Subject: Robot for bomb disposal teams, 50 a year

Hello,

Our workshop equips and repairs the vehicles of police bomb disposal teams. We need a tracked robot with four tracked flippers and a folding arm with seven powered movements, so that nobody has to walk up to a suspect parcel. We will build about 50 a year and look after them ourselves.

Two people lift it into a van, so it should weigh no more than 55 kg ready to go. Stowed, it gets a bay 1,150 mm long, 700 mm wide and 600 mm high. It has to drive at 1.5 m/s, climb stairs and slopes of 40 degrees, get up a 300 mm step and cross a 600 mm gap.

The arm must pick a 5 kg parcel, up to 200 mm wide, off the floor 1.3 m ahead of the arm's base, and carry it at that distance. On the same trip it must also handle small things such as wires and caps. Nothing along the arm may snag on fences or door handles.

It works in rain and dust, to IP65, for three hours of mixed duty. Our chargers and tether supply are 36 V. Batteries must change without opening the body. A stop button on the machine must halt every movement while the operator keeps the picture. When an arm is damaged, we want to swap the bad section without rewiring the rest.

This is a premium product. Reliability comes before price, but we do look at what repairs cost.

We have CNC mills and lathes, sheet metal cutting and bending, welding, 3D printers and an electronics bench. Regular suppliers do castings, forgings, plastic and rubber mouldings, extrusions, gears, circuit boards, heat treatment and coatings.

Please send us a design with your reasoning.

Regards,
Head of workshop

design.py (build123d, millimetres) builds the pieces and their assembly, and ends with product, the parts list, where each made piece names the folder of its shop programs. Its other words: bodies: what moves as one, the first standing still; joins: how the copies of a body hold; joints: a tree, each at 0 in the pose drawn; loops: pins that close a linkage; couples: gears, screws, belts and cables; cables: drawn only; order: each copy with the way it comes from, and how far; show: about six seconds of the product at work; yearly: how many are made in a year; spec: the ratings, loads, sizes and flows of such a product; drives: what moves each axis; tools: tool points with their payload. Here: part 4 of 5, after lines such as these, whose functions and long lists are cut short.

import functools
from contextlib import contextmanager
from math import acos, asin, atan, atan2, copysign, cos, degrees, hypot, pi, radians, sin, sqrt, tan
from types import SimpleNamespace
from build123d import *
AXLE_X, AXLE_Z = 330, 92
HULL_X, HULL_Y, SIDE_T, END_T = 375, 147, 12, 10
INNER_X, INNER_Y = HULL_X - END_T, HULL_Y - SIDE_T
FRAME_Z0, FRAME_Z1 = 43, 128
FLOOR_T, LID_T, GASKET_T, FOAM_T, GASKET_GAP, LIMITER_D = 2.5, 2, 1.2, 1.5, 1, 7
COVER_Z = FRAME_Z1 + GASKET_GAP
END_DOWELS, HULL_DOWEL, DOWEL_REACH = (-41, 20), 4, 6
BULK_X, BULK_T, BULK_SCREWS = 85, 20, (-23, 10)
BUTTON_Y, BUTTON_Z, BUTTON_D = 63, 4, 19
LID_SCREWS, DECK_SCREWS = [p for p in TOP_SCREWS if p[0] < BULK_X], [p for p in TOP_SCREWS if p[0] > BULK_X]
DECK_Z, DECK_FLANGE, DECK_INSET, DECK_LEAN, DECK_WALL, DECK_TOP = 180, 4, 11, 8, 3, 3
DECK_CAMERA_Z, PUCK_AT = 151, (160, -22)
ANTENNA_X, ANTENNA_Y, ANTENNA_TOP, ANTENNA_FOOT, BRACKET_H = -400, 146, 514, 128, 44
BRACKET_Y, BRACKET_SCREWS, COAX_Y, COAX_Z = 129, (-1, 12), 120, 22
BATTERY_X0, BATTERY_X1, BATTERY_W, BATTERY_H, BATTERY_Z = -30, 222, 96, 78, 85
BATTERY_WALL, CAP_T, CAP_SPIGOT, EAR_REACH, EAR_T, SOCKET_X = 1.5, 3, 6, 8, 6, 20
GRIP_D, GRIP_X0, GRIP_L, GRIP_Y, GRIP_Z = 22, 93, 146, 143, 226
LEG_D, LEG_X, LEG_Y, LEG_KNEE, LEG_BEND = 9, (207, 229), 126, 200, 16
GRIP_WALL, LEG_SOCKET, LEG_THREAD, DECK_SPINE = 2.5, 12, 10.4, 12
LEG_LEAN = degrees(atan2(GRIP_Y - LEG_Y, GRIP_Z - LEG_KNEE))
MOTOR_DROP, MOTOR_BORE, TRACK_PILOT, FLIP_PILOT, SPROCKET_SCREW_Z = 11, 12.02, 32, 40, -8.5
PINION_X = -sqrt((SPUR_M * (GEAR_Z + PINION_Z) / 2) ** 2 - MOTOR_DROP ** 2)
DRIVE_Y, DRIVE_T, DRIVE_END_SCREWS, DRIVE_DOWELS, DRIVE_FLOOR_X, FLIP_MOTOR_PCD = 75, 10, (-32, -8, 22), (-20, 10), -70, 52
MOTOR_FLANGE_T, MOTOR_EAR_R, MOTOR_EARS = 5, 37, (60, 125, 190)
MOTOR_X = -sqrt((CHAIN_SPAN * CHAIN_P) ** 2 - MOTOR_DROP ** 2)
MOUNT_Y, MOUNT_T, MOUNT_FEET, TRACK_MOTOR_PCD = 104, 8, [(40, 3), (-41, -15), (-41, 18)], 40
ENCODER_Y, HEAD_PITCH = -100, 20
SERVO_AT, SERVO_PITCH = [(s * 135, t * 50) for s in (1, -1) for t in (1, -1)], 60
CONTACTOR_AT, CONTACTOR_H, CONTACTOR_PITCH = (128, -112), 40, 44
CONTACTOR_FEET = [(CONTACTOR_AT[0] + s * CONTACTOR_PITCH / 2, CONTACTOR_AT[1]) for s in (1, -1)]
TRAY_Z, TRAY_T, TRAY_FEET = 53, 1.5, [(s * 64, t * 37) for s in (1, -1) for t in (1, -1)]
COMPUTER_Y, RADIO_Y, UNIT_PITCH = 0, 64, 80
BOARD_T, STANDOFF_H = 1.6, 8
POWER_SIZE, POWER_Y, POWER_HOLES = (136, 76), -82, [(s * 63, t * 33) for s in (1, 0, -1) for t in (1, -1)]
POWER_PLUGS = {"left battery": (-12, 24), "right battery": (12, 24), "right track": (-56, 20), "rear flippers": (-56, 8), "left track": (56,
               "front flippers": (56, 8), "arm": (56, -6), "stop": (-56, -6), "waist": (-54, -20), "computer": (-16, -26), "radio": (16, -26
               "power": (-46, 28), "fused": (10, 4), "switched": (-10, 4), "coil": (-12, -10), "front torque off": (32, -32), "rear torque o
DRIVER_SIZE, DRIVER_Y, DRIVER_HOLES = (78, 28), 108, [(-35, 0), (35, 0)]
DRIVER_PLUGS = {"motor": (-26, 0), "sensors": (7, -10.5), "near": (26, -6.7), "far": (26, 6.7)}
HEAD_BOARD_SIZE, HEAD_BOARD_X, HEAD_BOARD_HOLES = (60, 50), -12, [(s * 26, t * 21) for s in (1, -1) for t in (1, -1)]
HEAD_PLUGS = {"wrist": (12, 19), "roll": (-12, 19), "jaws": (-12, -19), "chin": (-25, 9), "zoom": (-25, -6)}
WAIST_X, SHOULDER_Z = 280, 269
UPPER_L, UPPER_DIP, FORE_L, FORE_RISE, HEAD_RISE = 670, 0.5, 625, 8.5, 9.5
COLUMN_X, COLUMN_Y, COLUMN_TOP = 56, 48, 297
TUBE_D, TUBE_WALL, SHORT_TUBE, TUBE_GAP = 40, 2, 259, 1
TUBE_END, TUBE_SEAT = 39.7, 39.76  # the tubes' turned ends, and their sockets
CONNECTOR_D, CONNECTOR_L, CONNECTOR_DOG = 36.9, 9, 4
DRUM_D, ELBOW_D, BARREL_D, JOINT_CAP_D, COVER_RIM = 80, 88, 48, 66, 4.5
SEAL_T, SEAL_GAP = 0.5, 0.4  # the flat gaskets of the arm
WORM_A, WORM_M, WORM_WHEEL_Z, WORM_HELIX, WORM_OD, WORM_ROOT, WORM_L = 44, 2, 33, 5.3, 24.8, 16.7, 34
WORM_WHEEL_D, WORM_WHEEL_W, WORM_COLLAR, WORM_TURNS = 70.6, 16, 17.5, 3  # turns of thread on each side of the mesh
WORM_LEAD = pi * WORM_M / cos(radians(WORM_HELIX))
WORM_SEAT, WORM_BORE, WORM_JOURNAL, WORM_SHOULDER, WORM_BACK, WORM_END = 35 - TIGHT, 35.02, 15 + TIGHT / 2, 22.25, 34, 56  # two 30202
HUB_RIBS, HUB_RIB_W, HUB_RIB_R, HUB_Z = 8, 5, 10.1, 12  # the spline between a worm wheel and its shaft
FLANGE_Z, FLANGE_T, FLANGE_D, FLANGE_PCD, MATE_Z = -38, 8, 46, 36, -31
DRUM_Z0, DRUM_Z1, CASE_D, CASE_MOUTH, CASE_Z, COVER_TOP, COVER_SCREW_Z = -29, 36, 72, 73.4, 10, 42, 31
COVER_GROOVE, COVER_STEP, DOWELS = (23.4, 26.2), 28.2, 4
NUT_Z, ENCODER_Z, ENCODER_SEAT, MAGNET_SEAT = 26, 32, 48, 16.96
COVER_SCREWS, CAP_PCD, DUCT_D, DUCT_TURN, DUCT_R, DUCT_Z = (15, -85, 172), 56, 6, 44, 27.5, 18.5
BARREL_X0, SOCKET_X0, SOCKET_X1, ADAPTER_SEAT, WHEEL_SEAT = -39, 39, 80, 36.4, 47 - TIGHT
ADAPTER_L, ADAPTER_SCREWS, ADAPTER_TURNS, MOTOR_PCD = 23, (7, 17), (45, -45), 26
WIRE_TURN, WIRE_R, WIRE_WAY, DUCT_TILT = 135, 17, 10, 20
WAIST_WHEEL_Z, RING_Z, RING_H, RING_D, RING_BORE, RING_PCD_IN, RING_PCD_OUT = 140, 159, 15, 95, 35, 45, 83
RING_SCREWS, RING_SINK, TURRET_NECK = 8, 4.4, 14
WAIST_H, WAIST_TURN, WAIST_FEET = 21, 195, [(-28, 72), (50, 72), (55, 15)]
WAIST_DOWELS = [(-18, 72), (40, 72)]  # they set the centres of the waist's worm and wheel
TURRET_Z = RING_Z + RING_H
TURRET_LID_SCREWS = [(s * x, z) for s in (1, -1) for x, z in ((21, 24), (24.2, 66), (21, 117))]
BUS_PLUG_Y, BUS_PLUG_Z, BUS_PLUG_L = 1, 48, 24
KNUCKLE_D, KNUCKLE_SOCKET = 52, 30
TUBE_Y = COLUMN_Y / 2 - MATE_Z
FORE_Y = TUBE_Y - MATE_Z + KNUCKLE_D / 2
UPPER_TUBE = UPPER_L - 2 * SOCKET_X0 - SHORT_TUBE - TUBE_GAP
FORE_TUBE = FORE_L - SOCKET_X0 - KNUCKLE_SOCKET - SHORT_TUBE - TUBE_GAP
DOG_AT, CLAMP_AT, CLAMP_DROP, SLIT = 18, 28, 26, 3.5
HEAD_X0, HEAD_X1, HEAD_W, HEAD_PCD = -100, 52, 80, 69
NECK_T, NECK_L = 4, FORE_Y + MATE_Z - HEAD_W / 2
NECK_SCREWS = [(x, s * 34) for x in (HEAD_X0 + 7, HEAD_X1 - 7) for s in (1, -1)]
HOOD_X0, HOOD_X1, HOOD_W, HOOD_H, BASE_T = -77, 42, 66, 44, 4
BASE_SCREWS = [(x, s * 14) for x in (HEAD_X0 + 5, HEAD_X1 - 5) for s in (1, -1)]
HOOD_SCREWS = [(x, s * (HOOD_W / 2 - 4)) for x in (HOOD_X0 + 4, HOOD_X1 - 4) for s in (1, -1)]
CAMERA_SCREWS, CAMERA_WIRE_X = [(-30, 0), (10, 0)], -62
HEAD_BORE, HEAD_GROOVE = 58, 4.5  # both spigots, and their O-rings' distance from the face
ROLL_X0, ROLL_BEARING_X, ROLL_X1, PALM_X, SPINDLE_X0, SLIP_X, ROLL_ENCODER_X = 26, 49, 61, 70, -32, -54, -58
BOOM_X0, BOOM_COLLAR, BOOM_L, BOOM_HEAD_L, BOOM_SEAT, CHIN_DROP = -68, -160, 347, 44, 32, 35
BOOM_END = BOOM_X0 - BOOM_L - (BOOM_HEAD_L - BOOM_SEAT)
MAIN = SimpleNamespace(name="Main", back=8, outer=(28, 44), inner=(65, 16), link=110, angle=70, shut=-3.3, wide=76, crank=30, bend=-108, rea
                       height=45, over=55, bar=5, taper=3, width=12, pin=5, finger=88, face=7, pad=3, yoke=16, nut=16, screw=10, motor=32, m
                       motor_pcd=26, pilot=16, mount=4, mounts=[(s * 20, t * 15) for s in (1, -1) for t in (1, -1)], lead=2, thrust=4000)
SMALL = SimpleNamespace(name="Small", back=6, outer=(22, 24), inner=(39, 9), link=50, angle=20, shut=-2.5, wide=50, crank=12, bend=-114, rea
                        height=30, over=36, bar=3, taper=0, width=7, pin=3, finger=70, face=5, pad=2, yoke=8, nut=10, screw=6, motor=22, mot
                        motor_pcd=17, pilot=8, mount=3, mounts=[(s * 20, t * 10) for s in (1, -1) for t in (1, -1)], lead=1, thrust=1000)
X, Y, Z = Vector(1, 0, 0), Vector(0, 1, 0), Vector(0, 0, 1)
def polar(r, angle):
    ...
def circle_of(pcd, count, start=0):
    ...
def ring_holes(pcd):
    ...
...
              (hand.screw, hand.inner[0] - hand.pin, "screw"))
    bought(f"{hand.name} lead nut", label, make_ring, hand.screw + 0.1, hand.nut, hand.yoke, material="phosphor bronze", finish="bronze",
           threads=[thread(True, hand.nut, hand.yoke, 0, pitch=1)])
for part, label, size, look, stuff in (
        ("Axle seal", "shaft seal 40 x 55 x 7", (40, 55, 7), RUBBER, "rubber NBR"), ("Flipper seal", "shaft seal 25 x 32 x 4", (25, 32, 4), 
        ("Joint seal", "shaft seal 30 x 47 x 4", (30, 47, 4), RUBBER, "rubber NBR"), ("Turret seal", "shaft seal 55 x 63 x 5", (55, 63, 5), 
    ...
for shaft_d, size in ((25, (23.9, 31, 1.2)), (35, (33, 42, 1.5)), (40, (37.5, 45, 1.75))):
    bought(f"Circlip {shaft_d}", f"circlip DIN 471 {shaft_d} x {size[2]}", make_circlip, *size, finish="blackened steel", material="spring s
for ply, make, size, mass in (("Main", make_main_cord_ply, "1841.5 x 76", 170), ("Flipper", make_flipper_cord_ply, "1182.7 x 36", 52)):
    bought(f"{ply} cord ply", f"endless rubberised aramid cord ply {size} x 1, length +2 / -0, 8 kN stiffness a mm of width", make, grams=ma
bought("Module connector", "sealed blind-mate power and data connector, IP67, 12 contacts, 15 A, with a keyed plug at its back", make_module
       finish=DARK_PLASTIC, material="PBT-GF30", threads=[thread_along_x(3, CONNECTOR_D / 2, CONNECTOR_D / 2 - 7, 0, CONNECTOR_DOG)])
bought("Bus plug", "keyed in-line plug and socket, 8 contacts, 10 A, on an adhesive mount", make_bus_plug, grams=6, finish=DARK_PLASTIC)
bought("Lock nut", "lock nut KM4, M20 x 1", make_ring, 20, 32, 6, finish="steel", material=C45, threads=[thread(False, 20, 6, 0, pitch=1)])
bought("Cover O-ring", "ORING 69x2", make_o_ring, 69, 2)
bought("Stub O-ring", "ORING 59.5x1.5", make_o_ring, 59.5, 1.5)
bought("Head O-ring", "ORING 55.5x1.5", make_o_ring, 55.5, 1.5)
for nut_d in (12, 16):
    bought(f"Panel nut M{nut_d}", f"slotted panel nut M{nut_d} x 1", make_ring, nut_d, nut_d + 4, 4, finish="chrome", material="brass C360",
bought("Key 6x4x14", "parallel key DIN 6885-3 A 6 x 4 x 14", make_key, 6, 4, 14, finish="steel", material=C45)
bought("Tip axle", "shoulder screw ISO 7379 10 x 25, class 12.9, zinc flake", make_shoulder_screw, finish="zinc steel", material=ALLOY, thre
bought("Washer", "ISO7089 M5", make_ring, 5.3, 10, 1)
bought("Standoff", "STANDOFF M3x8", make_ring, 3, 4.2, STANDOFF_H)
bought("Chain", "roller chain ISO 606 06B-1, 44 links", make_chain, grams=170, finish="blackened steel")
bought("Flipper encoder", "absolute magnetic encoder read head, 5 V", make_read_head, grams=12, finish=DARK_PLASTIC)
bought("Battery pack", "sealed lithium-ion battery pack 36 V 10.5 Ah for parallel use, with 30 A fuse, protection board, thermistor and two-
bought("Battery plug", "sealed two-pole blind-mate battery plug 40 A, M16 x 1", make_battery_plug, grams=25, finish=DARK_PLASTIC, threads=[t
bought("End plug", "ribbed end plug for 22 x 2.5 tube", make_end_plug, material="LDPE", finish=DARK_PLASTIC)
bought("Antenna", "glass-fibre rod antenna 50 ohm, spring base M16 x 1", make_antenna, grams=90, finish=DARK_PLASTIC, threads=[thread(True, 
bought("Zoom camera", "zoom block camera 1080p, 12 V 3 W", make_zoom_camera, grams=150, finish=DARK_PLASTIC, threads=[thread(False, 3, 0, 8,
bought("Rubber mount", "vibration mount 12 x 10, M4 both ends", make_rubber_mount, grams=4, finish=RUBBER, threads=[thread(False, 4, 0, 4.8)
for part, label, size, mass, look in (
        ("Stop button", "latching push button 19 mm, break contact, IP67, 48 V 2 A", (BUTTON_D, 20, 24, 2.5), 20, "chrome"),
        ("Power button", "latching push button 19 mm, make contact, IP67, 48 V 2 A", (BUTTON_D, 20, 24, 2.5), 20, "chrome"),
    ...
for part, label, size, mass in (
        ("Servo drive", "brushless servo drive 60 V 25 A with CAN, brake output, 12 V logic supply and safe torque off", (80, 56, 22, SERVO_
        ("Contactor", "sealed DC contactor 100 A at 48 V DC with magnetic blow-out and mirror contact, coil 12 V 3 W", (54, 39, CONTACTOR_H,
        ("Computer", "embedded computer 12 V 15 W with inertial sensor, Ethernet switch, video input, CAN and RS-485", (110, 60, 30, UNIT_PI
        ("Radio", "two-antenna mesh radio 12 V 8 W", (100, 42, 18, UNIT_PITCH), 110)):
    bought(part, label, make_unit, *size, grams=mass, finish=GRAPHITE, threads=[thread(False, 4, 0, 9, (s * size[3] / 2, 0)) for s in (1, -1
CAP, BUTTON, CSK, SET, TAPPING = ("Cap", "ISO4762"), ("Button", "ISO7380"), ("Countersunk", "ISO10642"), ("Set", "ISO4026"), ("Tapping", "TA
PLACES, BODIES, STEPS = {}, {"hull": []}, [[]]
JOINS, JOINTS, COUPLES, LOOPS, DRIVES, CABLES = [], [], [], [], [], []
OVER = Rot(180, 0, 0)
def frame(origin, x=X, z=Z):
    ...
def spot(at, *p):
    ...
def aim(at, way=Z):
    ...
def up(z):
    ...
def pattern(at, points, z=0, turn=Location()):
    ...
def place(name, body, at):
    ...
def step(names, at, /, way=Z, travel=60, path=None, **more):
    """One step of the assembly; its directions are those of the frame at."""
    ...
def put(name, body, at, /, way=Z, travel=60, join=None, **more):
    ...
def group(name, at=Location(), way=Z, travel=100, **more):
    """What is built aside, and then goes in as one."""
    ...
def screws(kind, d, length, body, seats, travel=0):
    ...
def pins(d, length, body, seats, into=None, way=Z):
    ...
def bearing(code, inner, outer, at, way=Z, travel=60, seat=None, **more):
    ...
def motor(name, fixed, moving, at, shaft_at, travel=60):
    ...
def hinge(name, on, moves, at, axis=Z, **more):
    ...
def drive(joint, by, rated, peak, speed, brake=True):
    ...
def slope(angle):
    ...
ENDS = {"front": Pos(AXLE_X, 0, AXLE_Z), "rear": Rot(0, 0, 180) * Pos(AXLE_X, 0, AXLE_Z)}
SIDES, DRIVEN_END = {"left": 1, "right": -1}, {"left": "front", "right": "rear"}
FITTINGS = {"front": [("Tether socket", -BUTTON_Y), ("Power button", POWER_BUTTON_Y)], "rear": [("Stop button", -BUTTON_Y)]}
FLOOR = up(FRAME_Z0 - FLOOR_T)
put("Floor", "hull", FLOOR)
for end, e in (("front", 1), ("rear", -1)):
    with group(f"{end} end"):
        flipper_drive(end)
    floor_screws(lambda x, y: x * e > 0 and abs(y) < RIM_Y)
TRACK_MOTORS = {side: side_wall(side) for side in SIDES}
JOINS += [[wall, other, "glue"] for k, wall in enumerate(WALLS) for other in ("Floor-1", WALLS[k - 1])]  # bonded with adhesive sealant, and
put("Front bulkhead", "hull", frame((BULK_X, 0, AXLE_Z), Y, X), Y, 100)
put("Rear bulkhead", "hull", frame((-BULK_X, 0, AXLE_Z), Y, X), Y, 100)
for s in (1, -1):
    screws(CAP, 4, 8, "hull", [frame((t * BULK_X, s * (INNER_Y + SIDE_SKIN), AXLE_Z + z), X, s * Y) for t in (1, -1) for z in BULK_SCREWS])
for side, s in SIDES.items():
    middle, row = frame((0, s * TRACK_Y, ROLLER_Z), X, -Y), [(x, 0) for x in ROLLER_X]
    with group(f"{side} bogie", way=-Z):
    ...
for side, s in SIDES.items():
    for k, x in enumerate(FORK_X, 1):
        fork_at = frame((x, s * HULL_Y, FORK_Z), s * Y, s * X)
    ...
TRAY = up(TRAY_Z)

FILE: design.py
POWER, WAIST_DRIVER = TRAY * Pos(0, POWER_Y, STANDOFF_H), TRAY * Pos(0, DRIVER_Y, STANDOFF_H)
step([place("Servo drive", "hull", at) for at in pattern(FLOOR, SERVO_AT, FLOOR_T, Rot(0, 0, 90))], FLOOR, Z, 100)
screws(BUTTON, 4, 10, "hull", pattern(FLOOR, [(x, y + s * SERVO_PITCH / 2) for x, y in SERVO_AT for s in (1, -1)], 0, OVER))
put("Contactor", "hull", Pos(*CONTACTOR_AT, FRAME_Z0), Z, 100)
screws(BUTTON, 4, 10, "hull", pattern(FLOOR, CONTACTOR_FEET, 0, OVER))
with group("electronics"):
    tray = put("Tray", "hull", TRAY)
    for board, seat, mounts in (("Power board", POWER, POWER_HOLES), ("Joint driver", WAIST_DRIVER, DRIVER_HOLES)):
        for post in pattern(seat, mounts, -STANDOFF_H):
            put("Standoff", "hull", post, -Z, 12, join=(tray, "press"))
        put(board, "hull", seat)
        screws(BUTTON, 3, 6, "hull", pattern(seat, mounts, BOARD_T))
    for unit, y in (("Computer", COMPUTER_Y), ("Radio", RADIO_Y)):
        put(unit, "hull", TRAY * Pos(0, y, TRAY_T))
        screws(BUTTON, 4, 8, "hull", pattern(TRAY, [(s * UNIT_PITCH / 2, y) for s in (1, -1)], 0, OVER))
    step([place("Rubber mount", "hull", at) for at in pattern(FLOOR, TRAY_FEET, FLOOR_T)], TRAY, -Z)
    screws(BUTTON, 4, 5, "hull", pattern(TRAY, TRAY_FEET, TRAY_T))
screws(BUTTON, 4, 6, "hull", pattern(FLOOR, TRAY_FEET, 0, OVER))

# ---- The arm's frames
WAIST, WAIST_SHAFT = (Pos(WAIST_X, 0, WAIST_WHEEL_Z) * Rot(0, 0, turn) for turn in (WAIST_TURN, 180))
TURRET = Pos(WAIST_X, 0, TURRET_Z)
SHOULDER = frame((WAIST_X, -TUBE_Y, SHOULDER_Z), slope(180 + UPPER_DIP), -Y)
ELBOW = SHOULDER * Pos(UPPER_L, 0, 0) * Rot(0, 180, 0)
KNUCKLE = frame(spot(ELBOW, 0, 0, TUBE_Y - FORE_Y), slope(FORE_RISE), Y)
WRIST = KNUCKLE * Pos(FORE_L, -WORM_A, 0) * Rot(0, 180, 0)
HEAD = Pos(spot(WRIST, 0, 0, -FORE_Y)) * Rot(0, -HEAD_RISE, 0)
NECK, ROLL, BOOM = HEAD * frame((0, -HEAD_W / 2, 0), X, -Y), HEAD * frame((0, 0, 0), Y, X), HEAD * frame((BOOM_X0, 0, 0), -Z, -X)
MAIN_PALM, SMALL_PALM = HEAD * Pos(PALM_X, 0, 0), HEAD * Pos(BOOM_END, 0, 0) * Rot(0, 0, 180)
ALONG_WORM = frame((0, WORM_A, 0), Y, X)
SOCKET, COUPLING = ALONG_WORM * up(SOCKET_X0), frame((SOCKET_X0 + SHORT_TUBE + TUBE_GAP / 2, WORM_A, 0), -Y, X)


def worm_frame(at, wheel_at):
    """The worm, turned so that its groove meets the wheel's tooth."""
    x, y, _ = aim(at.inverse() * wheel_at, X)
    return at * ALONG_WORM * Rot(0, 0, WORM_WHEEL_Z * (degrees(atan2(y, x)) - 90))


def driver_frame(axis, adapter):
    return adapter * frame((0, -6, ADAPTER_L + ARM_MOTORS[axis][4] + 6 + DRIVER_SIZE[0] / 2), Z, Y)


def cartridge(axis, fixed, moving, at, shaft_at, with_driver=True):
    """A gearmotor on its adapter, with its driver behind it."""
    put("Motor adapter", fixed, at)
    by = motor(axis, fixed, moving, at * up(ADAPTER_L) * OVER, shaft_at * up(ADAPTER_L) * OVER)
    screws(CAP, 3, 25, fixed, pattern(at, circle_of(MOTOR_PCD, 4), 4, OVER))
    if with_driver:
        put("Board carrier", fixed, at * up(ADAPTER_L + ARM_MOTORS[axis][4]), join=(by[0], "glue"))
        put("Joint driver", fixed, driver_frame(axis, at))
        screws(TAPPING, 2.9, 6.5, fixed, pattern(driver_frame(axis, at), DRIVER_HOLES, BOARD_T))
    return by


def socket_screws(body, at, r=BARREL_D / 2):
    for a in ADAPTER_TURNS:
        screws(BUTTON, 5, 12, body, [at * frame((*polar(r, a), z), Z, polar(1, a)) for z in ADAPTER_SCREWS])


def tube(name, body, at, length):
    """The connector is plugged onto its lead outside, seats on a shoulder and is clocked by a dog screw."""
    seat = at * up(length + TUBE_GAP / 2 - CONNECTOR_L)
    put(name, body, at, Z, 300)
    put("Module connector", body, seat)
    screws(SET, 3, 6, body, [seat * frame((TUBE_END / 2 - 0.2, 0, CONNECTOR_DOG), Z, X)])


def far_bearing(rotor, case, worm_at, housing):
    return bearing("30202", rotor, case, worm_at * up(-WORM_SHOULDER) * OVER, -Z, 125, housing)


def worm_pair(axis, case, worm_at, wheel, sense, **way_in):
    rotor = f"{axis.lower()} worm"
    worm = put("Worm", rotor, worm_at, Z, 120, lead=WORM_LEAD, at=spot(worm_at), **way_in)
    hinge(rotor, case, rotor, worm_at)
    COUPLES.append(dict(follows=rotor, drive=axis.lower(), ratio=sense * WORM_WHEEL_Z, between=[worm, wheel]))
    return worm


def joint_cap(body, at):
    put("Cap gasket", body, at * up((SEAL_GAP - SEAL_T) / 2))
    put("Joint cap", body, at * up(SEAL_GAP))
    screws(CSK, 3, 8, body, pattern(at, circle_of(CAP_PCD, 3), SEAL_GAP + 3))


def joint_module(axis, at, shaft_at, case, output, sense, housing, tube_name, tube_l):
    """A drum with its wheel, worm and encoder, and the tube that holds its motor."""
    rotor, worm_at = f"{axis.lower()} worm", worm_frame(at, shaft_at)
    drum = put(housing, case, at)
    bearing("7005", output, case, at * up(-24), -Z, seat=drum)
    put("Joint seal", case, at * up(DRUM_Z0 + 0.5), -Z, join=(drum, "press"))
    far = far_bearing(rotor, case, worm_at, drum)
    shaft = put("Output shaft", output, shaft_at, -Z, 80)
    pins(6, 14, output, pattern(shaft_at, circle_of(FLANGE_PCD, DOWELS), FLANGE_Z - 6), shaft, -Z)
    wheel = put("Worm wheel", output, shaft_at)
    put("Circlip 25", output, shaft_at * up(WORM_WHEEL_W / 2 + 0.05))
    worm = worm_pair(axis, case, worm_at, wheel, sense)
    near = bearing("30202", rotor, case, worm_at * up(WORM_SHOULDER), Z, 70)
    JOINS.extend([ring, worm, "press"] for ring in (far, near))
    put("Worm nut", case, at * ALONG_WORM * up(WORM_BACK), join=(drum, "glue"))  # set with thread lock
    with group(f"{axis} cover", at):
        cover = put("Bearing cover", case, at)
        bearing("7204", output, case, at * up(HUB_Z), seat=cover)
        put("Cover O-ring", case, at * up(sum(COVER_GROOVE) / 2), -Z)
    r, length = (DRUM_D / 2, 10) if housing == "Joint housing" else (ELBOW_D / 2, 14)
    for a in COVER_SCREWS:
        screws(CSK, 4, length, case, [at * frame((*polar(r, a), COVER_SCREW_Z), Z, polar(1, a))])
    put("Lock nut", output, shaft_at * up(NUT_Z), join=(shaft, "glue"))  # sets the bearings' preload; screwed on with thread lock
    put("Joint magnet ring", output, shaft_at * up(ENCODER_Z + 0.5), join=(shaft, "glue"))
    put("Joint encoder", case, at * up(ENCODER_Z), join=(cover, "glue"))
    joint_cap(case, at * up(COVER_TOP))
    with group(f"{axis} cartridge", at, X):  # its driver is plugged up in the open, before the tube slides over it
        by = cartridge(axis, case, rotor, at * SOCKET, worm_at * up(SOCKET_X0))
    tube(tube_name, case, at * SOCKET, tube_l)
    socket_screws(case, at * SOCKET, barrel_reach(2 * r))
    return by


def flange_screws(body, shaft_at):
    screws(CAP, 5, 20, body, pattern(shaft_at, circle_of(FLANGE_PCD, 4, 45), FLANGE_Z - 12, OVER), 130)

def clamp_screws(body, at, dog, coupling, tubes):
    screws(SET, 5, dog, body, [at * frame((0, TUBE_D / 2 - TUBE_WALL + dog, s * (DOG_AT + TUBE_GAP / 2)), X, Y) for s in (1, -1)])
    screws(CAP, 5, 20, body, [at * frame((-CLAMP_DROP, 8, s * CLAMP_AT), X, Y) for s in (1, -1)], 45)  # from clear of the coupling
    JOINS.extend([f"{coupling}-1", f"{name}-1", "clamp"] for name in tubes)


def gripper(g, at, base):
    """The nut pushes a yoke, whose slots swing the crank links; the guide links keep the fingers parallel."""
    name, jaws, rotor = g.name, f"{g.name.lower()} jaws", f"{g.name.lower()} screw"
    stroke = lambda angle: g.outer[0] + g.crank * cos(radians(angle + g.bend))
    axis, yoke_at = at * frame((0, 0, 0), Y, X), at * Pos(stroke(g.angle), 0, 0)
    with group(f"{name} palm", at, X, 110):
        fork = put(f"{name} palm", base, at)
        by = motor(f"{name} jaw", base, rotor, axis, axis, 80)
        screws(CSK, 3, g.back + 4, base, pattern(axis, circle_of(g.motor_pcd, 4), g.back), 90)
    screws(CSK, g.mount, 2 * g.back, base, pattern(axis, g.mounts, g.back), 90)
    with group(f"{name} yoke", at, X, 70):
        yoke_copy = put(f"{name} yoke", jaws, yoke_at)
        nut = put(f"{name} lead nut", jaws, axis * up(stroke(g.angle) - g.yoke / 2), join=(yoke_copy, "glue"))  # screwed in with thread lock
    JOINTS.append(dict(name=jaws, type="slide", on=base, moves=jaws, at=spot(yoke_at), axis=aim(at, X),
                       range=[round(stroke(a) - stroke(g.angle), 2) for a in (g.shut, g.wide)]))
    hinge(rotor, base, rotor, axis)
    COUPLES.append(dict(follows=rotor, drive=jaws, ratio=-360 / g.lead, between=[by[1], nut], unit=True))
    drive(jaws, by, g.thrust, 1.2 * g.thrust, 2)  # the lead screw locks itself, which stands as a brake
    for side, half in (("left", at), ("right", at * OVER)):
        crank, guide, tip = (f"{name.lower()} {side} {part}" for part in ("crank", "guide", "finger"))
        outer, inner = (half * Pos(*pivot) * Rot(0, 0, g.angle) for pivot in (g.outer, g.inner))
        crank_pin, knuckles = outer * Pos(*polar(g.crank, g.bend)), [a * Pos(g.link, 0, 0) for a in (outer, inner)]
        with group(tip, half, path=[(g.outer[1] + g.width) * Y, (100 if side == "left" else -100) * Z]):
            lever = put(f"{name} crank link", crank, outer)
            pins(g.pin, g.height, crank, [crank_pin * up(-g.height / 2)], lever)
            blade_at = knuckles[1] * Rot(0, 0, -g.angle)
            blade = put(f"{name} finger", tip, blade_at, Y)
            put(f"{name} pad", tip, blade_at * Pos(g.finger, -g.face, 0), -Y, join=(blade, "glue"))
            put(f"{name} guide link", guide, inner, -X, 30)
            pins(g.pin, g.height, tip, [a * up(-g.height / 2) for a in knuckles], blade)
        pins(g.pin, g.over, base, [a * up(-g.over / 2) for a in (outer, inner)], fork)
        hinge(crank, base, crank, outer)
        hinge(guide, base, guide, inner)
        hinge(tip, crank, tip, knuckles[0])
        LOOPS.append(dict(between=[tip, guide], at=spot(knuckles[1]), axis=aim(half)))
        LOOPS.append(dict(between=[jaws, crank], type="slot", at=spot(crank_pin), axis=aim(half), along=aim(half, Y)))


# ---- Deck, with the waist under it
RAISED = {"shoulder": 75, "elbow": 120}  # clear of the antennas and flippers
hinge("waist", "hull", "turret", TURRET, range=[-90, 90], after=RAISED)
hinge("shoulder", "turret", "upper arm", SHOULDER, -Z, range=[0, 155], after={"elbow": RAISED["elbow"]})
hinge("elbow", "upper arm", "forearm", ELBOW, -Z, range=[0, 150])
hinge("wrist", "forearm", "head", WRIST, range=[-135, 135], after={**RAISED, "small jaws": -4})
hinge("wrist roll", "head", "hand", ROLL * up(ROLL_X1), after={"shoulder": 45, "elbow": 70})
DECK = Pos(WAIST_X, 0, COVER_Z)
put("Gasket", "hull", up(FRAME_Z1 - (GASKET_T - GASKET_GAP) / 2))
with group("deck"):
    deck = put("Deck", "hull", DECK)
    pins(HULL_DOWEL, 2 * DOWEL_REACH, "hull", pattern(WAIST, WAIST_DOWELS, WAIST_H - DOWEL_REACH), deck, -Z)
    put("GNSS aerial", "hull", Pos(*PUCK_AT, DECK_Z))
    put("Panel nut M12", "hull", Pos(*PUCK_AT, DECK_Z - DECK_TOP) * OVER)
    put("Turret seal", "hull", TURRET * up(1), join=(deck, "press"))
    step([place("Slewing outer ring", "hull", TURRET * up(-RING_H)), place("Slewing inner ring", "turret", TURRET * up(-RING_H))], DECK, -Z)
    screws(CAP, 4, 16, "hull", pattern(TURRET, ring_holes(RING_PCD_OUT), RING_SINK - RING_H, OVER))
    put("Turret", "turret", TURRET)
    spindle = put("Waist shaft", "turret", WAIST_SHAFT, -Z)
    screws(CSK, 4, 30, "turret", pattern(WAIST_SHAFT, ring_holes(RING_PCD_IN), HUB_Z, OVER))
    waist_wheel = put("Worm wheel", "turret", WAIST_SHAFT * OVER)
    put("Circlip 25", "turret", WAIST_SHAFT * OVER * up(WORM_WHEEL_W / 2 + 0.05))
    put("Joint magnet ring", "turret", WAIST_SHAFT * up(-19), -Z, join=(spindle, "glue"))
    WAIST_WORM, WAIST_SOCKET = worm_frame(WAIST, WAIST_SHAFT), WAIST * SOCKET * Rot(0, 0, -45)
    DOWN = Vector(aim(WAIST_WORM.inverse(), -60 * Z))
    with group("waist housing", way=-Z):
        gear_case = put("Waist housing", "hull", WAIST)
        put("Joint encoder", "hull", WAIST * up(-19), join=(gear_case, "glue"))
        far_ring = far_bearing("waist worm", "hull", WAIST_WORM, gear_case)
    screws(CAP, 5, 16, "hull", pattern(WAIST, WAIST_FEET, WAIST_H - 8, OVER))
    waist_worm = worm_pair("Waist", "hull", WAIST_WORM, waist_wheel, 1, path=[98 * Z, DOWN])
    near_ring = bearing("30202", "waist worm", "hull", WAIST_WORM * up(WORM_SHOULDER), path=[45 * Z, DOWN])
    JOINS.extend([ring, waist_worm, "press"] for ring in (far_ring, near_ring))
    put("Worm nut", "hull", WAIST_WORM * up(WORM_BACK), path=[32 * Z, DOWN], join=(gear_case, "glue"))  # set with thread lock
    with group("waist motor", WAIST, path=[(ADAPTER_L + 1) * X, -60 * Z]):
        drive("waist", cartridge("Waist", "hull", "waist worm", WAIST_SOCKET, WAIST_WORM * up(SOCKET_X0), False), 60, 90, 21)
    socket_screws("hull", WAIST_SOCKET, WAIST_H)
    for x, way in ((BULK_X + DECK_INSET, -X), (HULL_X - DECK_INSET, X)):
        lens_at = frame((x, 0, DECK_CAMERA_Z), Z, way)
        put("Driving camera", "hull", lens_at)
        put("Panel nut M16", "hull", lens_at * up(-DECK_WALL) * OVER, path=[17 * Z, -60 * X])
    for side, s in SIDES.items():
        feet = [frame((x, s * LEG_Y, DECK_Z - LEG_SOCKET), s * Y) for x in LEG_X]
        with group(f"{side} handle"):
            grip = put("Handle grip", "hull", frame((GRIP_X0, s * GRIP_Y, GRIP_Z), (0, s * (LEG_Y - GRIP_Y), LEG_KNEE - GRIP_Z), X))
            for foot in feet:
                put("Handle leg", "hull", foot, -slope(90 - LEG_LEAN), join=(grip, "weld"))  # TIG
            for x, way in ((GRIP_X0, -X), (GRIP_X0 + GRIP_L, X)):
                put("End plug", "hull", frame((x, s * GRIP_Y, GRIP_Z), Y, way), join=(grip, "press"))
        screws(CAP, 5, 16, "hull", [Pos(x, s * LEG_Y, WAIST_WHEEL_Z + WAIST_H) * OVER for x in LEG_X], 50)
screws(BUTTON, 4, 10, "hull", pattern(Location(), DECK_SCREWS, COVER_Z + DECK_FLANGE), 70)
with group("lid gasket"):
    put("Lid gasket", "hull", up(FRAME_Z1 - (FOAM_T - GASKET_GAP) / 2))
    step([place("Limiter", "hull", Pos(x, y, FRAME_Z1)) for x, y in LID_SCREWS], FLOOR)
put("Lid", "hull", up(COVER_Z))
screws(BUTTON, 4, 8, "hull", pattern(Location(), LID_SCREWS, COVER_Z + LID_T))

# ---- Arm, from the shoulder outward
SHOULDER_SHAFT, ELBOW_SHAFT, WRIST_SHAFT = frame(SHOULDER.position, Z, -Y), KNUCKLE * up(KNUCKLE_D / 2 - MATE_Z), NECK * up(NECK_L - MATE_Z)
with group("shoulder module", SHOULDER, travel=30):
    drive("shoulder", joint_module("Shoulder", SHOULDER, SHOULDER_SHAFT, "upper arm", "turret", 1, "Joint housing", "Shoulder tube", SHORT_TUBE), 200, 250, 13)
flange_screws("turret", SHOULDER_SHAFT)
TURRET_LID = TURRET * frame((0, COLUMN_Y / 2 + SEAL_GAP, 0), X, -Y)
put("Bus plug", "turret", TURRET * Pos(0, BUS_PLUG_Y, BUS_PLUG_Z), Y, join=("Turret-1", "glue"))
put("Turret gasket", "turret", TURRET_LID * up(2 + (SEAL_GAP - SEAL_T) / 2), -Z)
put("Turret cover", "turret", TURRET_LID, -Z)
screws(BUTTON, 3, 8, "turret", pattern(TURRET_LID, TURRET_LID_SCREWS, 0, OVER))
put("Upper coupling", "upper arm", SHOULDER * COUPLING, Z, 70)
FORE_SOCKET = KNUCKLE * frame((KNUCKLE_SOCKET, 0, 0), Y, X)
with group("elbow module", SHOULDER, X, 70):
    drive("elbow", joint_module("Elbow", ELBOW, ELBOW_SHAFT, "upper arm", "forearm", -1, "Elbow housing", "Upper arm tube", UPPER_TUBE), 120, 180, 16)
    with group("knuckle", KNUCKLE, -Z, 40):
        put("Elbow knuckle", "forearm", KNUCKLE)
        with group("forearm tube", KNUCKLE, X):
            put("Tube insert", "forearm", FORE_SOCKET)
            tube("Forearm tube", "forearm", FORE_SOCKET, FORE_TUBE)
        socket_screws("forearm", FORE_SOCKET)
    flange_screws("forearm", ELBOW_SHAFT)
clamp_screws("upper arm", SHOULDER * COUPLING, 10, "Upper coupling", ("Shoulder tube", "Upper arm tube"))
put("Forearm coupling", "forearm", WRIST * COUPLING, -Z, 70)
with group("wrist module", KNUCKLE, X, 70):
    drive("wrist", joint_module("Wrist", WRIST, WRIST_SHAFT, "forearm", "head", 1, "Joint housing", "Wrist tube", SHORT_TUBE), 40, 80, 26)
clamp_screws("forearm", WRIST * COUPLING, 6, "Forearm coupling", ("Wrist tube", "Forearm tube"))

# ---- Head, boom and grippers
BASE, CHIN = HEAD * up(HEAD_W / 2), ROLL * up(BOOM_END)
HEAD_BOARD = BASE * Pos(HEAD_BOARD_X, 0, BASE_T - STANDOFF_H) * OVER
with group("head", HEAD, Y, 40):
    shell = put("Head housing", "head", HEAD)
    put("Wrist neck", "head", NECK, join=(shell, "glue"))  # bonded with adhesive sealant, and screwed
    screws(CAP, 5, 12, "head", pattern(NECK, NECK_SCREWS, NECK_T))
flange_screws("head", WRIST_SHAFT)
joint_cap("head", HEAD * frame((0, HEAD_W / 2, 0), X, Y))
with group("roll unit", ROLL, Z, 160):
    nose = put("Roll housing", "head", ROLL)
    rings = [bearing("6808", "hand", "head", ROLL * up(ROLL_X0), -Z, seat=nose), bearing("6808", "hand", "head", ROLL * up(ROLL_BEARING_X), seat=nose)]
    put("Roll seal", "head", ROLL * up(ROLL_X1 - 4.5), join=(nose, "press"))
    put("Head O-ring", "head", ROLL * up(HEAD_X1 - HEAD_GROOVE), -Z)
    spindle = put("Roll spindle", "hand", ROLL, Z, 170)
    JOINS.extend([ring, spindle, "press"] for ring in rings)
    put("Circlip 40", "hand", ROLL * up(ROLL_X0 - 1.8), -Z, 130)
    step([place("Slip ring rotor", "hand", ROLL * up(SLIP_X)), place("Slip ring stator", "head", ROLL * up(SLIP_X))], ROLL, -Z)
    put("Roll magnet ring", "hand", ROLL * up(SLIP_X - 3.5), -Z, join=(spindle, "glue"))
screws(BUTTON, 4, 12, "head", pattern(ROLL, circle_of(HEAD_PCD, 4, 45), HEAD_X1 + 4))
with group("boom", BOOM):
    drive("wrist roll", cartridge("Roll", "head", "hand", BOOM, BOOM * Rot(0, 0, 90)), 10, 15, 60)
    boom = put("Boom tube", "head", BOOM, Z, 260)
    socket = put("Boom socket", "head", BOOM, -Z, 100)
    socket_screws("head", BOOM)
    put("Head O-ring", "head", ROLL * up(HEAD_X0 + HEAD_GROOVE))
    put("Roll encoder", "head", ROLL * up(ROLL_ENCODER_X), join=(socket, "glue"))
    put("Grommet", "head", BOOM * frame((*polar(19.5, WIRE_TURN), -5), Z, polar(1, WIRE_TURN)), join=(socket, "press"))
    chin = put("Boom head", "head", CHIN, -Z, join=(boom, "glue"))
    put("Sealing grommet", "head", CHIN * frame((0, TUBE_WALL - TUBE_D / 2, BOOM_HEAD_L - BOOM_SEAT + DOG_AT), X, -Y), join=(chin, "press"))
    put("Driving camera", "head", CHIN * Pos(0, -CHIN_DROP, 0) * OVER)
    for s in (1, -1):
        screws(SET, 5, 6, "head", [BOOM * frame((0, s * (TUBE_D / 2 - TUBE_WALL + 6), BOOM_L - DOG_AT), X, s * Y)])
JOINS += [["Slip ring rotor-1", spindle, "glue"], ["Slip ring stator-1", socket, "glue"]]
screws(BUTTON, 4, 12, "head", pattern(ROLL, circle_of(HEAD_PCD, 4, 45), HEAD_X0 - 4, OVER), 70)
put("Hatch gasket", "head", BASE * up(-(FOAM_T + GASKET_GAP) / 2))
with group("camera box", HEAD):  # the head's leads are plugged into its board above the hatch
    camera_base = put("Camera base", "head", BASE)
    for post in pattern(HEAD_BOARD, HEAD_BOARD_HOLES, -STANDOFF_H):
        put("Standoff", "head", post, -Z, 12, join=(camera_base, "press"))
    put("Grommet", "head", BASE * Pos(CAMERA_WIRE_X, 0, 0), join=(camera_base, "press"))
    put("Zoom camera", "head", BASE * up(BASE_T))
    hood = put("Camera hood", "head", BASE * up(BASE_T), join=(camera_base, "glue"))  # bonded with adhesive sealant, and screwed
    screws(CSK, 3, 10, "head", pattern(BASE, CAMERA_SCREWS + HOOD_SCREWS, 0, OVER))
    put("Camera window", "head", BASE * frame((HOOD_X1 - 2, 0, BASE_T + 20), Y, X), join=(hood, "glue"))
    put("Head board", "head", HEAD_BOARD)
    screws(BUTTON, 3, 6, "head", pattern(HEAD_BOARD, HEAD_BOARD_HOLES, BOARD_T))
screws(CAP, 3, 10, "head", pattern(BASE, BASE_SCREWS, BASE_T))
gripper(MAIN, MAIN_PALM, "hand")
gripper(SMALL, SMALL_PALM, "head")

# ---- Batteries and antennas
for side, s in SIDES.items():
    box_at = frame((BATTERY_X0 + CAP_T, s * (HULL_Y + BATTERY_W / 2), BATTERY_Z), s * Y, X)
    with group(f"{side} battery", box_at, X, 200):
        box = put("Battery sleeve", "hull", box_at)
        put("Battery pack", "hull", box_at, Z, 260)
        put("Battery cap", "hull", box_at * OVER, join=(box, "glue"))
        put("Battery cap", "hull", box_at * up(BATTERY_X1 - BATTERY_X0 - 2 * CAP_T), join=(box, "glue"))
    screws(CAP, 5, 12, "hull", [frame((x, s * (HULL_Y + EAR_T), BATTERY_Z), X, s * Y) for x in (BATTERY_X0 - EAR_REACH, BATTERY_X1 + EAR_REACH)])
    put("Antenna", "hull", Pos(ANTENNA_X, s * ANTENNA_Y, ANTENNA_FOOT), path=[12 * Z, -120 * X])


# ---------------------------------------------------------------- harness
# The arm's bus is three loose PTFE strands side by side: two AWG 20 wires for the motors, and a six-core AWG 32 cable for the
# standing 36 V, RS-485 and video. Their crimped contacts snap into keyed plugs after threading; the plugs on the boards aren't drawn
HULL, BEND = Location(), 3.2  # the radius of bends, in diameters
RED, BLUE, YELLOW = "#b02018 plastic", "#2050a0 plastic", "#d0b020 plastic"
STRANDS = [(1.5, RED, -1.7), (1.8, YELLOW, 0), (1.5, DARK_PLASTIC, 1.7)]  # diameter, colour, place across the bus


def cable(d, finish, *legs):
    """Each leg is a body, a frame and corner points in it; the corners are rounded."""
    corners = [(body, Vector(spot(at, *p))) for body, at, *points in legs for p in points]
    ways = [(b - a).normalized() for (_, a), (_, b) in zip(corners, corners[1:])]
    through = [(*corners[0], ways[0])]
    for (body, corner), before, after in zip(corners[1:], ways, ways[1:]):
        cut = max(BEND * d * tan(radians(before.get_angle(after)) / 2), 0.5)
        through += [(body, corner - before * cut, before), (body, corner + after * cut, after)]
    through.append((*corners[-1], ways[-1]))
    CABLES.append(dict(d=d, finish=finish, through=[[body, [round(v, 2) for v in p], [round(v, 4) for v in way]] for body, p, way in through]))


def lead(d, finish, start, end, z, *via):
    """Rises from one socket, crosses the hull at height z and drops into another."""
    cable(d, finish, ("hull", HULL, start, *at_z([start[:2], *via, end[:2]], z), end))


def power_plug(name):
    return spot(POWER, *POWER_PLUGS[name], BOARD_T)


def dropping(socket, z):
    return "hull", HULL, (*socket[:2], z), socket


def driver_plug(body, axis, adapter, name, rise, shift=0):
    x, y = DRIVER_PLUGS[name]
    return body, driver_frame(axis, adapter), (x, y + shift, BOARD_T + rise), (x, y + shift, BOARD_T)


def backward(*legs):
    return [(body, at, *points[::-1]) for body, at, *points in legs[::-1]]


def wire_way(r, z, shift=0):
    """A point on the cables' side of a motor adapter."""
    return *polar(r, WIRE_TURN + degrees(shift / r)), z


def past_motor(axis, z, shift=0):
    """The way along the adapter's groove and the motor's side."""
    return [wire_way(WIRE_R, at, shift) for at in (z, ADAPTER_L + ARM_MOTORS[axis][4] + 5)]


def motor_lead(body, axis, adapter):
    cable(2.5, BLUE, (body, adapter, (0, BOARD_T + 4, ADAPTER_L + ARM_MOTORS[axis][4])), driver_plug(body, axis, adapter, "motor", 10))


def through_drum(axis, at, body, shift, lift=0, beside_motor=0):
    """From under the cap, down the cover and through the duct into the tube."""
    aside, outward, away = Vector(*polar(shift, DUCT_TURN - 90)), Vector(*polar(1, DUCT_TURN)), Vector(0, *polar(1, WIRE_TURN))
    duct = [DUCT_START + DUCT_WAY * t + X.cross(away) * shift - away * lift for t in (12, -4)]
    return [(body, at, aside + outward * (DUCT_R - lift) + (COVER_TOP - 1.5 - lift) * Z, aside + outward * (DUCT_R - lift) + (DUCT_Z - lift) * Z, *duct),
            (body, at * SOCKET, *past_motor(axis, 8.5, shift + beside_motor))]


def joint_leads(axis, at, body, tube_l):
    """Motor and encoder to the driver, and the driver to the module's connector, with a loop to spare."""
    adapter, (x, y), top = at * SOCKET, DRIVER_PLUGS["far"], BOARD_T + 16
    motor_lead(body, axis, adapter)
    cable(1, YELLOW, (body, at, *[(*polar(18, DUCT_TURN), z) for z in (ENCODER_Z + 3.5, COVER_TOP - 3)]), *through_drum(axis, at, body, 0, 1.5, 3.1),
          driver_plug(body, axis, adapter, "sensors", 9))
    for d, finish, shift in STRANDS:
        turn, back = x - 35 - shift, -9 - shift
        cable(d, finish, (body, driver_frame(axis, adapter), (x, y + shift, BOARD_T), (x, y + shift, top), (turn, y + shift, top), (turn, back, top)),
              (body, adapter, (back, top - 6, tube_l + TUBE_GAP / 2 - CONNECTOR_L)))


def into_joint(axis, at, body, shift):
    """One strand's way from the hollow shaft to the driver."""
    return [(body, at, *[(*polar(shift, DUCT_TURN - 90), z) for z in (25, COVER_TOP - 1.5)]), *through_drum(axis, at, body, shift),
            driver_plug(body, axis, at * SOCKET, "near", 12, -shift)]


def head_plug(name, rise, shift=0):
    x, y = HEAD_PLUGS[name]
    return "head", HEAD_BOARD, (x + shift, y, BOARD_T), (x + shift, y, BOARD_T + rise)


def into_boom(shift, z=-5, beside_motor=0):
    return "head", BOOM, wire_way(33, z, shift), wire_way(15, z, shift), wire_way(15, 6, shift + beside_motor), *past_motor("Roll", ADAPTER_L - 4, shift + beside_motor)


COMPUTER = [spot(TRAY, x, COMPUTER_Y, TRAY_T + 36) for x in range(-39, 40, 13)]
RADIO = [spot(TRAY, x, RADIO_Y, TRAY_T + 24) for x in (-33, -20, 13, 26)]
for side, s in SIDES.items():
    end = DRIVEN_END[side]
    half = ENDS[end] * Pos(-AXLE_X, 0, -AXLE_Z)  # the front half of the hull, or the rear half turned round
    track_drive, flipper_drive_at = ([spot(half, SERVO_AT[0][0], t * SERVO_AT[0][1] + y, FRAME_Z0 + 28) for y in (-24, -12, 0, 12, 24)] for t in (1, -1))
    cable(5, RED, ("hull", HULL, (SOCKET_X, s * (INNER_Y - 7), BATTERY_Z), *[(SOCKET_X, 105, BATTERY_Z), (SOCKET_X, 70, 118), (-12, -10, 118)] * (s > 0)),
          dropping(power_plug(f"{side} battery"), 118 if s > 0 else BATTERY_Z))
    lead(4.5, RED, power_plug(f"{side} track"), track_drive[0], 104, (s * 105, -62))
    lead(3.5, RED, power_plug(f"{end} flippers"), flipper_drive_at[2], 98, (s * 112, -76))
    tail = (AXLE_X + MOTOR_X, MOUNT_Y - TRACK_MOTOR_L, AXLE_Z - MOTOR_DROP)
    cable(5, BLUE, ("hull", half, tail, (tail[0], tail[1] - 20, tail[2]), (170, tail[1] - 20, 90), (170, 30, 90)), dropping(track_drive[3], 90))
    tail = (AXLE_X + PINION_X, DRIVE_Y - MOTOR_FLANGE_T - FLIP_MOTOR_L, AXLE_Z - MOTOR_DROP)
    cable(4, BLUE, ("hull", half, tail, (tail[0], tail[1] - 15, tail[2]), (200, tail[1] - 15, 90)), dropping(flipper_drive_at[0], 90))
    lead(2, YELLOW, power_plug(f"{end} torque off"), track_drive[4], 100, (s * 60, -100), (s * 102, -68))
    cable(2.5, YELLOW, ("hull", half, (INNER_X - 10, ENCODER_Y, AXLE_Z + 7), (INNER_X - 10, ENCODER_Y, 112), (170, ENCODER_Y, 112)), dropping(flipper_drive_at[1], 112))
    lead(2.5, YELLOW, COMPUTER[3 + 3 * s], track_drive[1], 108, (s * 70, s * 38))
    lead(2.5, YELLOW, track_drive[2], flipper_drive_at[4], 84, (s * 148, s * 30), (s * 148, 0))
    for fitting, y in FITTINGS[end]:
        cable(3, YELLOW, ("hull", half, (INNER_X - 13, y, AXLE_Z + BUTTON_Z), (INNER_X - 23, y, AXLE_Z + BUTTON_Z), (INNER_X - 23, y - 6, 116),
                          (60 if s * y > 0 else 120, y - 6, 116)), dropping(power_plug(fitting.split()[0].lower()), 116))
    cable(1.1, DARK_PLASTIC, ("hull", HULL, (ANTENNA_X, s * ANTENNA_Y, ANTENNA_FOOT - 10),
                          *at_z([(ANTENNA_X, s * ANTENNA_Y), (-HULL_X, s * COAX_Y), (5 - INNER_X, s * COAX_Y)], AXLE_Z + COAX_Z),
                          *at_z([(-AXLE_X - 15, s * 115), (-70, s * 115)], 119)), dropping(RADIO[s > 0], 119))
for name, d, finish, x, z in (("fused", 5.5, RED, -12, 109), ("switched", 5.5, RED, 0, 115), ("coil", 3, YELLOW, 12, 102)):
    lead(d, finish, power_plug(name), (CONTACTOR_AT[0] + x, CONTACTOR_AT[1], FRAME_Z0 + CONTACTOR_H + 6), z, (BULK_X, -104 - x))
lead(3.5, RED, power_plug("computer"), COMPUTER[1], 106)
lead(2.5, RED, power_plug("radio"), RADIO[3], 110, (32, -90), (32, 30))
lead(3, YELLOW, COMPUTER[2], RADIO[2], 102)
lead(3, RED, power_plug("waist"), spot(WAIST_DRIVER, *DRIVER_PLUGS["near"], BOARD_T), 92, (-66, -70), (-66, 100))
cable(2.5, BLUE, ("hull", WAIST_SOCKET, *[(0, 0, ADAPTER_L + ARM_MOTORS["Waist"][4] + z) for z in (0, 16)]), ("hull", HULL, (112, -30, 116), (100, 95, 100), (20, 95, 80)),
      dropping(spot(WAIST_DRIVER, *DRIVER_PLUGS["motor"], BOARD_T), 80))
cable(1, YELLOW, ("hull", WAIST, (0, -17.2, -19), (0, -17.2, -26)), ("hull", HULL, (100, 110, 115)), dropping(spot(WAIST_DRIVER, *DRIVER_PLUGS["sensors"], BOARD_T), 100))
cable(2.5, YELLOW, ("hull", HULL, *at_z([(BULK_X + DECK_INSET + x, 0) for x in (18, 30)], DECK_CAMERA_Z), (126, 12, 113), (60, 12, 113)), dropping(COMPUTER[5], 113))
cable(2.5, YELLOW, ("hull", HULL, *at_z([(HULL_X - DECK_INSET - x, y) for x, y in ((18, 0), (30, 0), (30, 55), (160, 55))], DECK_CAMERA_Z), (110, 22, 113), (60, 22, 113)),
      dropping(COMPUTER[4], 113))
cable(1.8, DARK_PLASTIC, ("hull", HULL, (*PUCK_AT, DECK_Z - 9), (*PUCK_AT, 112), (50, PUCK_AT[1], 112)), dropping(COMPUTER[3], 112))

# The arm's bus, from driver to driver; it twists on the axis of each hollow shaft
joint_leads("Shoulder", SHOULDER, "upper arm", SHORT_TUBE)
joint_leads("Elbow", ELBOW, "upper arm", UPPER_TUBE)
joint_leads("Wrist", WRIST, "forearm", SHORT_TUBE)
for d, finish, shift in STRANDS:
    cable(d, finish, *backward(dropping(spot(POWER * Pos(0, shift), *POWER_PLUGS["arm"], BOARD_T), 110)),
          ("hull", HULL, *[(x, y + shift, z) for x, y, z in ((110, -85, 110), (200, 0, 115), (WAIST_X, 0, 115), (WAIST_X, 0, 125))]),
          ("turret", TURRET, *[(0, BUS_PLUG_Y + shift, z) for z in (BUS_PLUG_Z - 10, BUS_PLUG_Z)]))
    cable(d, finish, ("turret", TURRET * Pos(shift, BUS_PLUG_Y), (0, 0, BUS_PLUG_Z + BUS_PLUG_L), *at_z([(0, 0), (0, -11)], SHOULDER_Z - TURRET_Z)),
          *into_joint("Shoulder", SHOULDER, "upper arm", -shift))
    cable(d, finish, ("forearm", KNUCKLE * Pos(0, -shift), (KNUCKLE_SOCKET + FORE_TUBE + TUBE_GAP / 2 - CONNECTOR_L, 0, 0), (0, 0, 0), (0, 0, 15)),
          *into_joint("Elbow", ELBOW, "upper arm", shift))
    cable(d, finish, head_plug("wrist", 14, shift), ("head", HEAD, (shift, -27, 0), (shift, -45, 0)), *into_joint("Wrist", WRIST, "forearm", -shift))
    cable(d, finish, head_plug("roll", 14, shift), into_boom(shift), driver_plug("head", "Roll", BOOM, "near", 12, -shift))
motor_lead("head", "Roll", BOOM)
cable(1, YELLOW, ("head", BOOM, *past_motor("Roll", BOOM_X0 - ROLL_ENCODER_X, 3.4)), driver_plug("head", "Roll", BOOM, "sensors", 9))
cable(1.2, YELLOW, head_plug("zoom", 8), ("head", BASE, (CAMERA_WIRE_X, 0, -13), (CAMERA_WIRE_X, 0, 24), (-48, 0, 24)))
cable(1.2, YELLOW, head_plug("chin", 8), into_boom(0, -6.7, -3.4),
      ("head", CHIN, (0, -14.5, SMALL.motor_l + 10), (0, -14.5, 30), (0, -CHIN_DROP, 30), (0, -CHIN_DROP, 18)))
cable(2, RED, head_plug("jaws", 14), ("head", HEAD, (SLIP_X + 15, 29, 0), (SLIP_X + 15, 18, 0)))
cable(2, RED, ("hand", ROLL, (11, 0, SPINDLE_X0), (11, 0, PALM_X - MAIN.motor_l)))
cable(2, RED, ("head", CHIN, (0, 0, SMALL.motor_l), (0, 0, SMALL.motor_l + 20)), driver_plug("head", "Roll", BOOM, "far", 10))

def copies(name):
    shape = SHAPES[name]()
    return [at * shape for at in PLACES[name]]


if __name__ == "__main__":
    assembly = Compound(children=[
        *copies("Floor"),  # Floor
        *copies("Front plate"),  # Front plate
        *copies("Tether socket"),  # Tether socket
        *copies("Power button"),  # Power button
        *copies("Flipper encoder"),  # Flipper encoder
        *copies("Cap screw 3x8"),  # Cap screw 3x8
        *copies("Drive plate"),  # Drive plate
        *copies("Short bush"),  # Short bush
        *copies("Needle bearing"),  # Needle bearing
        *copies("Pin 5x20"),  # Pin 5x20
        *copies("Pin 4x12"),  # Pin 4x12
        *copies("Flipper pinion"),  # Flipper pinion
        *copies("Flipper shaft"),  # Flipper shaft
        *copies("Flipper gear"),  # Flipper gear
        *copies("Flipper magnet ring"),  # Flipper magnet ring
        *copies("Pinion bracket"),  # Pinion bracket
        *copies("Cap screw 5x30"),  # Cap screw 5x30
        *copies("Motor flange"),  # Motor flange
        *copies("Flipper motor"),  # Flipper motor
        *copies("Flipper motor shaft"),  # Flipper motor shaft
        *copies("Countersunk screw 5x16"),  # Countersunk screw 5x16
        *copies("Cap screw 5x12"),  # Cap screw 5x12
        *copies("Countersunk screw 4x20"),  # Countersunk screw 4x20
        *copies("Button screw 4x10"),  # Button screw 4x10
        *copies("Rear plate"),  # Rear plate
        *copies("Stop button"),  # Stop button
        *copies("Left antenna bracket"),  # Left antenna bracket
        *copies("Countersunk screw 4x16"),  # Countersunk screw 4x16
        *copies("Right antenna bracket"),  # Right antenna bracket
        *copies("Left side plate"),  # Left side plate
        *copies("Pin 4x18"),  # Pin 4x18
        *copies("Bogie bracket"),  # Bogie bracket
        *copies("Countersunk screw 5x20"),  # Countersunk screw 5x20
        *copies("Battery plug"),  # Battery plug
        *copies("Panel nut M16"),  # Panel nut M16
        *copies("Motor mount"),  # Motor mount
        *copies("Track motor"),  # Track motor
        *copies("Track motor shaft"),  # Track motor shaft
        *copies("Cap screw 5x16"),  # Cap screw 5x16
        *copies("Motor sprocket"),  # Motor sprocket
        *copies("Set screw 5x6"),  # Set screw 5x6
        *copies("Sealing washer"),  # Sealing washer
        *copies("Cap screw 4x20"),  # Cap screw 4x20
        *copies("Right side plate"),  # Right side plate
        *copies("Front bulkhead"),  # Front bulkhead
        *copies("Rear bulkhead"),  # Rear bulkhead
        *copies("Cap screw 4x8"),  # Cap screw 4x8
        *copies("Rail"),  # Rail
        *copies("Pin 6x75"),  # Pin 6x75
        *copies("Roller"),  # Roller
        *copies("Cap screw 4x35"),  # Cap screw 4x35
        *copies("Tensioner fork"),  # Tensioner fork
        *copies("Pin 6x80"),  # Pin 6x80
        *copies("Hexagon screw 6x60"),  # Hexagon screw 6x60
        *copies("Rear grip"),  # Rear grip
        *copies("Axle stub"),  # Axle stub
        *copies("Stub O-ring"),  # Stub O-ring
        *copies("Bearing 6907 inner ring"),  # Bearing 6907 inner ring
        *copies("Bearing 6907 outer ring"),  # Bearing 6907 outer ring
        *copies("Axle seal"),  # Axle seal
        *copies("Axle sleeve"),  # Axle sleeve
        *copies("Bush"),  # Bush
        *copies("Flipper seal"),  # Flipper seal
        *copies("Key 6x4x14"),  # Key 6x4x14
        *copies("Axle sprocket"),  # Axle sprocket
        *copies("Circlip 35"),  # Circlip 35
        *copies("Chain"),  # Chain
        *copies("Idler spacer"),  # Idler spacer
        *copies("Main cord ply"),  # Main cord ply
        *copies("Main track"),  # Main track
        *copies("Main wheel"),  # Main wheel
        *copies("Flipper cord ply"),  # Flipper cord ply
        *copies("Flipper track"),  # Flipper track
        *copies("Flipper wheel"),  # Flipper wheel
        *copies("Washer"),  # Washer
        *copies("Cap screw 5x60"),  # Cap screw 5x60
        *copies("Thrust washer"),  # Thrust washer
        *copies("Flipper plate"),  # Flipper plate
        *copies("Flipper hub"),  # Flipper hub
        *copies("Tip slide"),  # Tip slide
        *copies("Track guide"),  # Track guide
        *copies("Jack block"),  # Jack block
        *copies("Cap screw 4x16"),  # Cap screw 4x16
        *copies("Tip wheel"),  # Tip wheel
        *copies("Bearing 6000 inner ring"),  # Bearing 6000 inner ring
        *copies("Bearing 6000 outer ring"),  # Bearing 6000 outer ring
        *copies("Tip spacer"),  # Tip spacer
        *copies("Tip axle"),  # Tip axle
        *copies("Hub cap"),  # Hub cap
        *copies("Servo drive"),  # Servo drive
        *copies("Contactor"),  # Contactor
        *copies("Tray"),  # Tray
        *copies("Standoff"),  # Standoff
        *copies("Power board"),  # Power board
        *copies("Button screw 3x6"),  # Button screw 3x6
        *copies("Joint driver"),  # Joint driver
        *copies("Computer"),  # Computer
        *copies("Button screw 4x8"),  # Button screw 4x8
        *copies("Radio"),  # Radio
        *copies("Rubber mount"),  # Rubber mount
        *copies("Button screw 4x5"),  # Button screw 4x5
        *copies("Button screw 4x6"),  # Button screw 4x6
        *copies("Gasket"),  # Gasket
        *copies("Deck"),  # Deck
        *copies("GNSS aerial"),  # GNSS aerial
        *copies("Panel nut M12"),  # Panel nut M12
        *copies("Turret seal"),  # Turret seal
        *copies("Slewing outer ring"),  # Slewing outer ring
        *copies("Slewing inner ring"),  # Slewing inner ring
        *copies("Turret"),  # Turret
        *copies("Waist shaft"),  # Waist shaft
        *copies("Countersunk screw 4x30"),  # Countersunk screw 4x30
        *copies("Worm wheel"),  # Worm wheel
        *copies("Circlip 25"),  # Circlip 25
        *copies("Joint magnet ring"),  # Joint magnet ring
        *copies("Waist housing"),  # Waist housing
        *copies("Joint encoder"),  # Joint encoder
        *copies("Bearing 30202 inner ring"),  # Bearing 30202 inner ring
        *copies("Bearing 30202 outer ring"),  # Bearing 30202 outer ring
        *copies("Worm"),  # Worm
        *copies("Worm nut"),  # Worm nut
        *copies("Motor adapter"),  # Motor adapter
        *copies("Waist motor"),  # Waist motor
        *copies("Waist motor shaft"),  # Waist motor shaft
        *copies("Cap screw 3x25"),  # Cap screw 3x25
        *copies("Button screw 5x12"),  # Button screw 5x12
        *copies("Driving camera"),  # Driving camera
        *copies("Handle grip"),  # Handle grip
        *copies("Handle leg"),  # Handle leg
        *copies("End plug"),  # End plug
        *copies("Lid gasket"),  # Lid gasket
        *copies("Limiter"),  # Limiter
        *copies("Lid"),  # Lid
        *copies("Joint housing"),  # Joint housing
        *copies("Bearing 7005 inner ring"),  # Bearing 7005 inner ring
        *copies("Bearing 7005 outer ring"),  # Bearing 7005 outer ring
        *copies("Joint seal"),  # Joint seal
        *copies("Output shaft"),  # Output shaft
        *copies("Pin 6x14"),  # Pin 6x14
        *copies("Bearing cover"),  # Bearing cover
        *copies("Bearing 7204 inner ring"),  # Bearing 7204 inner ring
        *copies("Bearing 7204 outer ring"),  # Bearing 7204 outer ring
        *copies("Cover O-ring"),  # Cover O-ring
        *copies("Countersunk screw 4x10"),  # Countersunk screw 4x10
        *copies("Lock nut"),  # Lock nut
        *copies("Cap gasket"),  # Cap gasket
        *copies("Joint cap"),  # Joint cap
        *copies("Countersunk screw 3x8"),  # Countersunk screw 3x8
        *copies("Shoulder motor"),  # Shoulder motor
        *copies("Shoulder motor shaft"),  # Shoulder motor shaft
        *copies("Board carrier"),  # Board carrier
        *copies("Tapping screw 2.9x6.5"),  # Tapping screw 2.9x6.5
        *copies("Shoulder tube"),  # Shoulder tube
        *copies("Module connector"),  # Module connector
        *copies("Set screw 3x6"),  # Set screw 3x6
        *copies("Cap screw 5x20"),  # Cap screw 5x20
        *copies("Bus plug"),  # Bus plug
        *copies("Turret gasket"),  # Turret gasket
        *copies("Turret cover"),  # Turret cover
        *copies("Button screw 3x8"),  # Button screw 3x8
        *copies("Upper coupling"),  # Upper coupling
        *copies("Elbow housing"),  # Elbow housing
        *copies("Countersunk screw 4x14"),  # Countersunk screw 4x14
        *copies("Elbow motor"),  # Elbow motor
        *copies("Elbow motor shaft"),  # Elbow motor shaft
        *copies("Upper arm tube"),  # Upper arm tube
        *copies("Elbow knuckle"),  # Elbow knuckle
        *copies("Tube insert"),  # Tube insert
        *copies("Forearm tube"),  # Forearm tube
        *copies("Set screw 5x10"),  # Set screw 5x10
        *copies("Forearm coupling"),  # Forearm coupling
        *copies("Wrist motor"),  # Wrist motor
        *copies("Wrist motor shaft"),  # Wrist motor shaft
        *copies("Wrist tube"),  # Wrist tube
        *copies("Head housing"),  # Head housing
        *copies("Wrist neck"),  # Wrist neck
        *copies("Roll housing"),  # Roll housing
        *copies("Bearing 6808 inner ring"),  # Bearing 6808 inner ring
        *copies("Bearing 6808 outer ring"),  # Bearing 6808 outer ring
        *copies("Roll seal"),  # Roll seal
        *copies("Head O-ring"),  # Head O-ring
        *copies("Roll spindle"),  # Roll spindle
        *copies("Circlip 40"),  # Circlip 40
        *copies("Slip ring rotor"),  # Slip ring rotor
        *copies("Slip ring stator"),  # Slip ring stator
        *copies("Roll magnet ring"),  # Roll magnet ring
        *copies("Button screw 4x12"),  # Button screw 4x12
        *copies("Roll motor"),  # Roll motor
        *copies("Roll motor shaft"),  # Roll motor shaft
        *copies("Boom tube"),  # Boom tube
        *copies("Boom socket"),  # Boom socket
        *copies("Roll encoder"),  # Roll encoder
        *copies("Grommet"),  # Grommet
        *copies("Boom head"),  # Boom head
        *copies("Sealing grommet"),  # Sealing grommet
        *copies("Hatch gasket"),  # Hatch gasket
        *copies("Camera base"),  # Camera base
        *copies("Zoom camera"),  # Zoom camera
        *copies("Camera hood"),  # Camera hood
        *copies("Countersunk screw 3x10"),  # Countersunk screw 3x10
        *copies("Camera window"),  # Camera window
        *copies("Head board"),  # Head board
        *copies("Cap screw 3x10"),  # Cap screw 3x10
        *copies("Main palm"),  # Main palm
        *copies("Main jaw motor"),  # Main jaw motor
        *copies("Main jaw motor shaft"),  # Main jaw motor shaft
        *copies("Countersunk screw 3x12"),  # Countersunk screw 3x12
        *copies("Main yoke"),  # Main yoke
        *copies("Main lead nut"),  # Main lead nut
        *copies("Main crank link"),  # Main crank link
        *copies("Pin 5x45"),  # Pin 5x45
        *copies("Main finger"),  # Main finger
        *copies("Main pad"),  # Main pad
        *copies("Main guide link"),  # Main guide link
        *copies("Pin 5x55"),  # Pin 5x55
        *copies("Small palm"),  # Small palm
        *copies("Small jaw motor"),  # Small jaw motor
        *copies("Small jaw motor shaft"),  # Small jaw motor shaft
        *copies("Small yoke"),  # Small yoke
        *copies("Small lead nut"),  # Small lead nut
        *copies("Small crank link"),  # Small crank link
        *copies("Pin 3x30"),  # Pin 3x30
        *copies("Small finger"),  # Small finger
        *copies("Small pad"),  # Small pad
        *copies("Small guide link"),  # Small guide link
        *copies("Pin 3x36"),  # Pin 3x36
        *copies("Battery sleeve"),  # Battery sleeve
        *copies("Battery pack"),  # Battery pack
        *copies("Battery cap"),  # Battery cap
        *copies("Antenna"),  # Antenna
    ])

product = {
    "name": "Tracked EOD robot with arm",
    "yearly": 50,
    "pieces": PIECES,
    "bodies": BODIES,
    "joins": JOINS,
    "joints": JOINTS,
    "couples": COUPLES,
    "loops": LOOPS,
    "drives": DRIVES,
    # The controller lays the front flippers on the ground before the tool point goes 0.7 m ahead of the waist, or lifts over 5 kg.
    # Full reach then holds within 45 degrees of straight ahead. Further round, it keeps the tool point within 1 m of the
    # hull's centre plane, less on a slope, so that the centre of mass stays inside the tracks.
    "tools": [{"on": "Main palm-1", "at": spot(MAIN_PALM, 210, 0, 0), "payload_kg": 5}, {"on": "Small palm-1", "at": spot(SMALL_PALM, 140, 0, 0), "payload_kg": 5}],
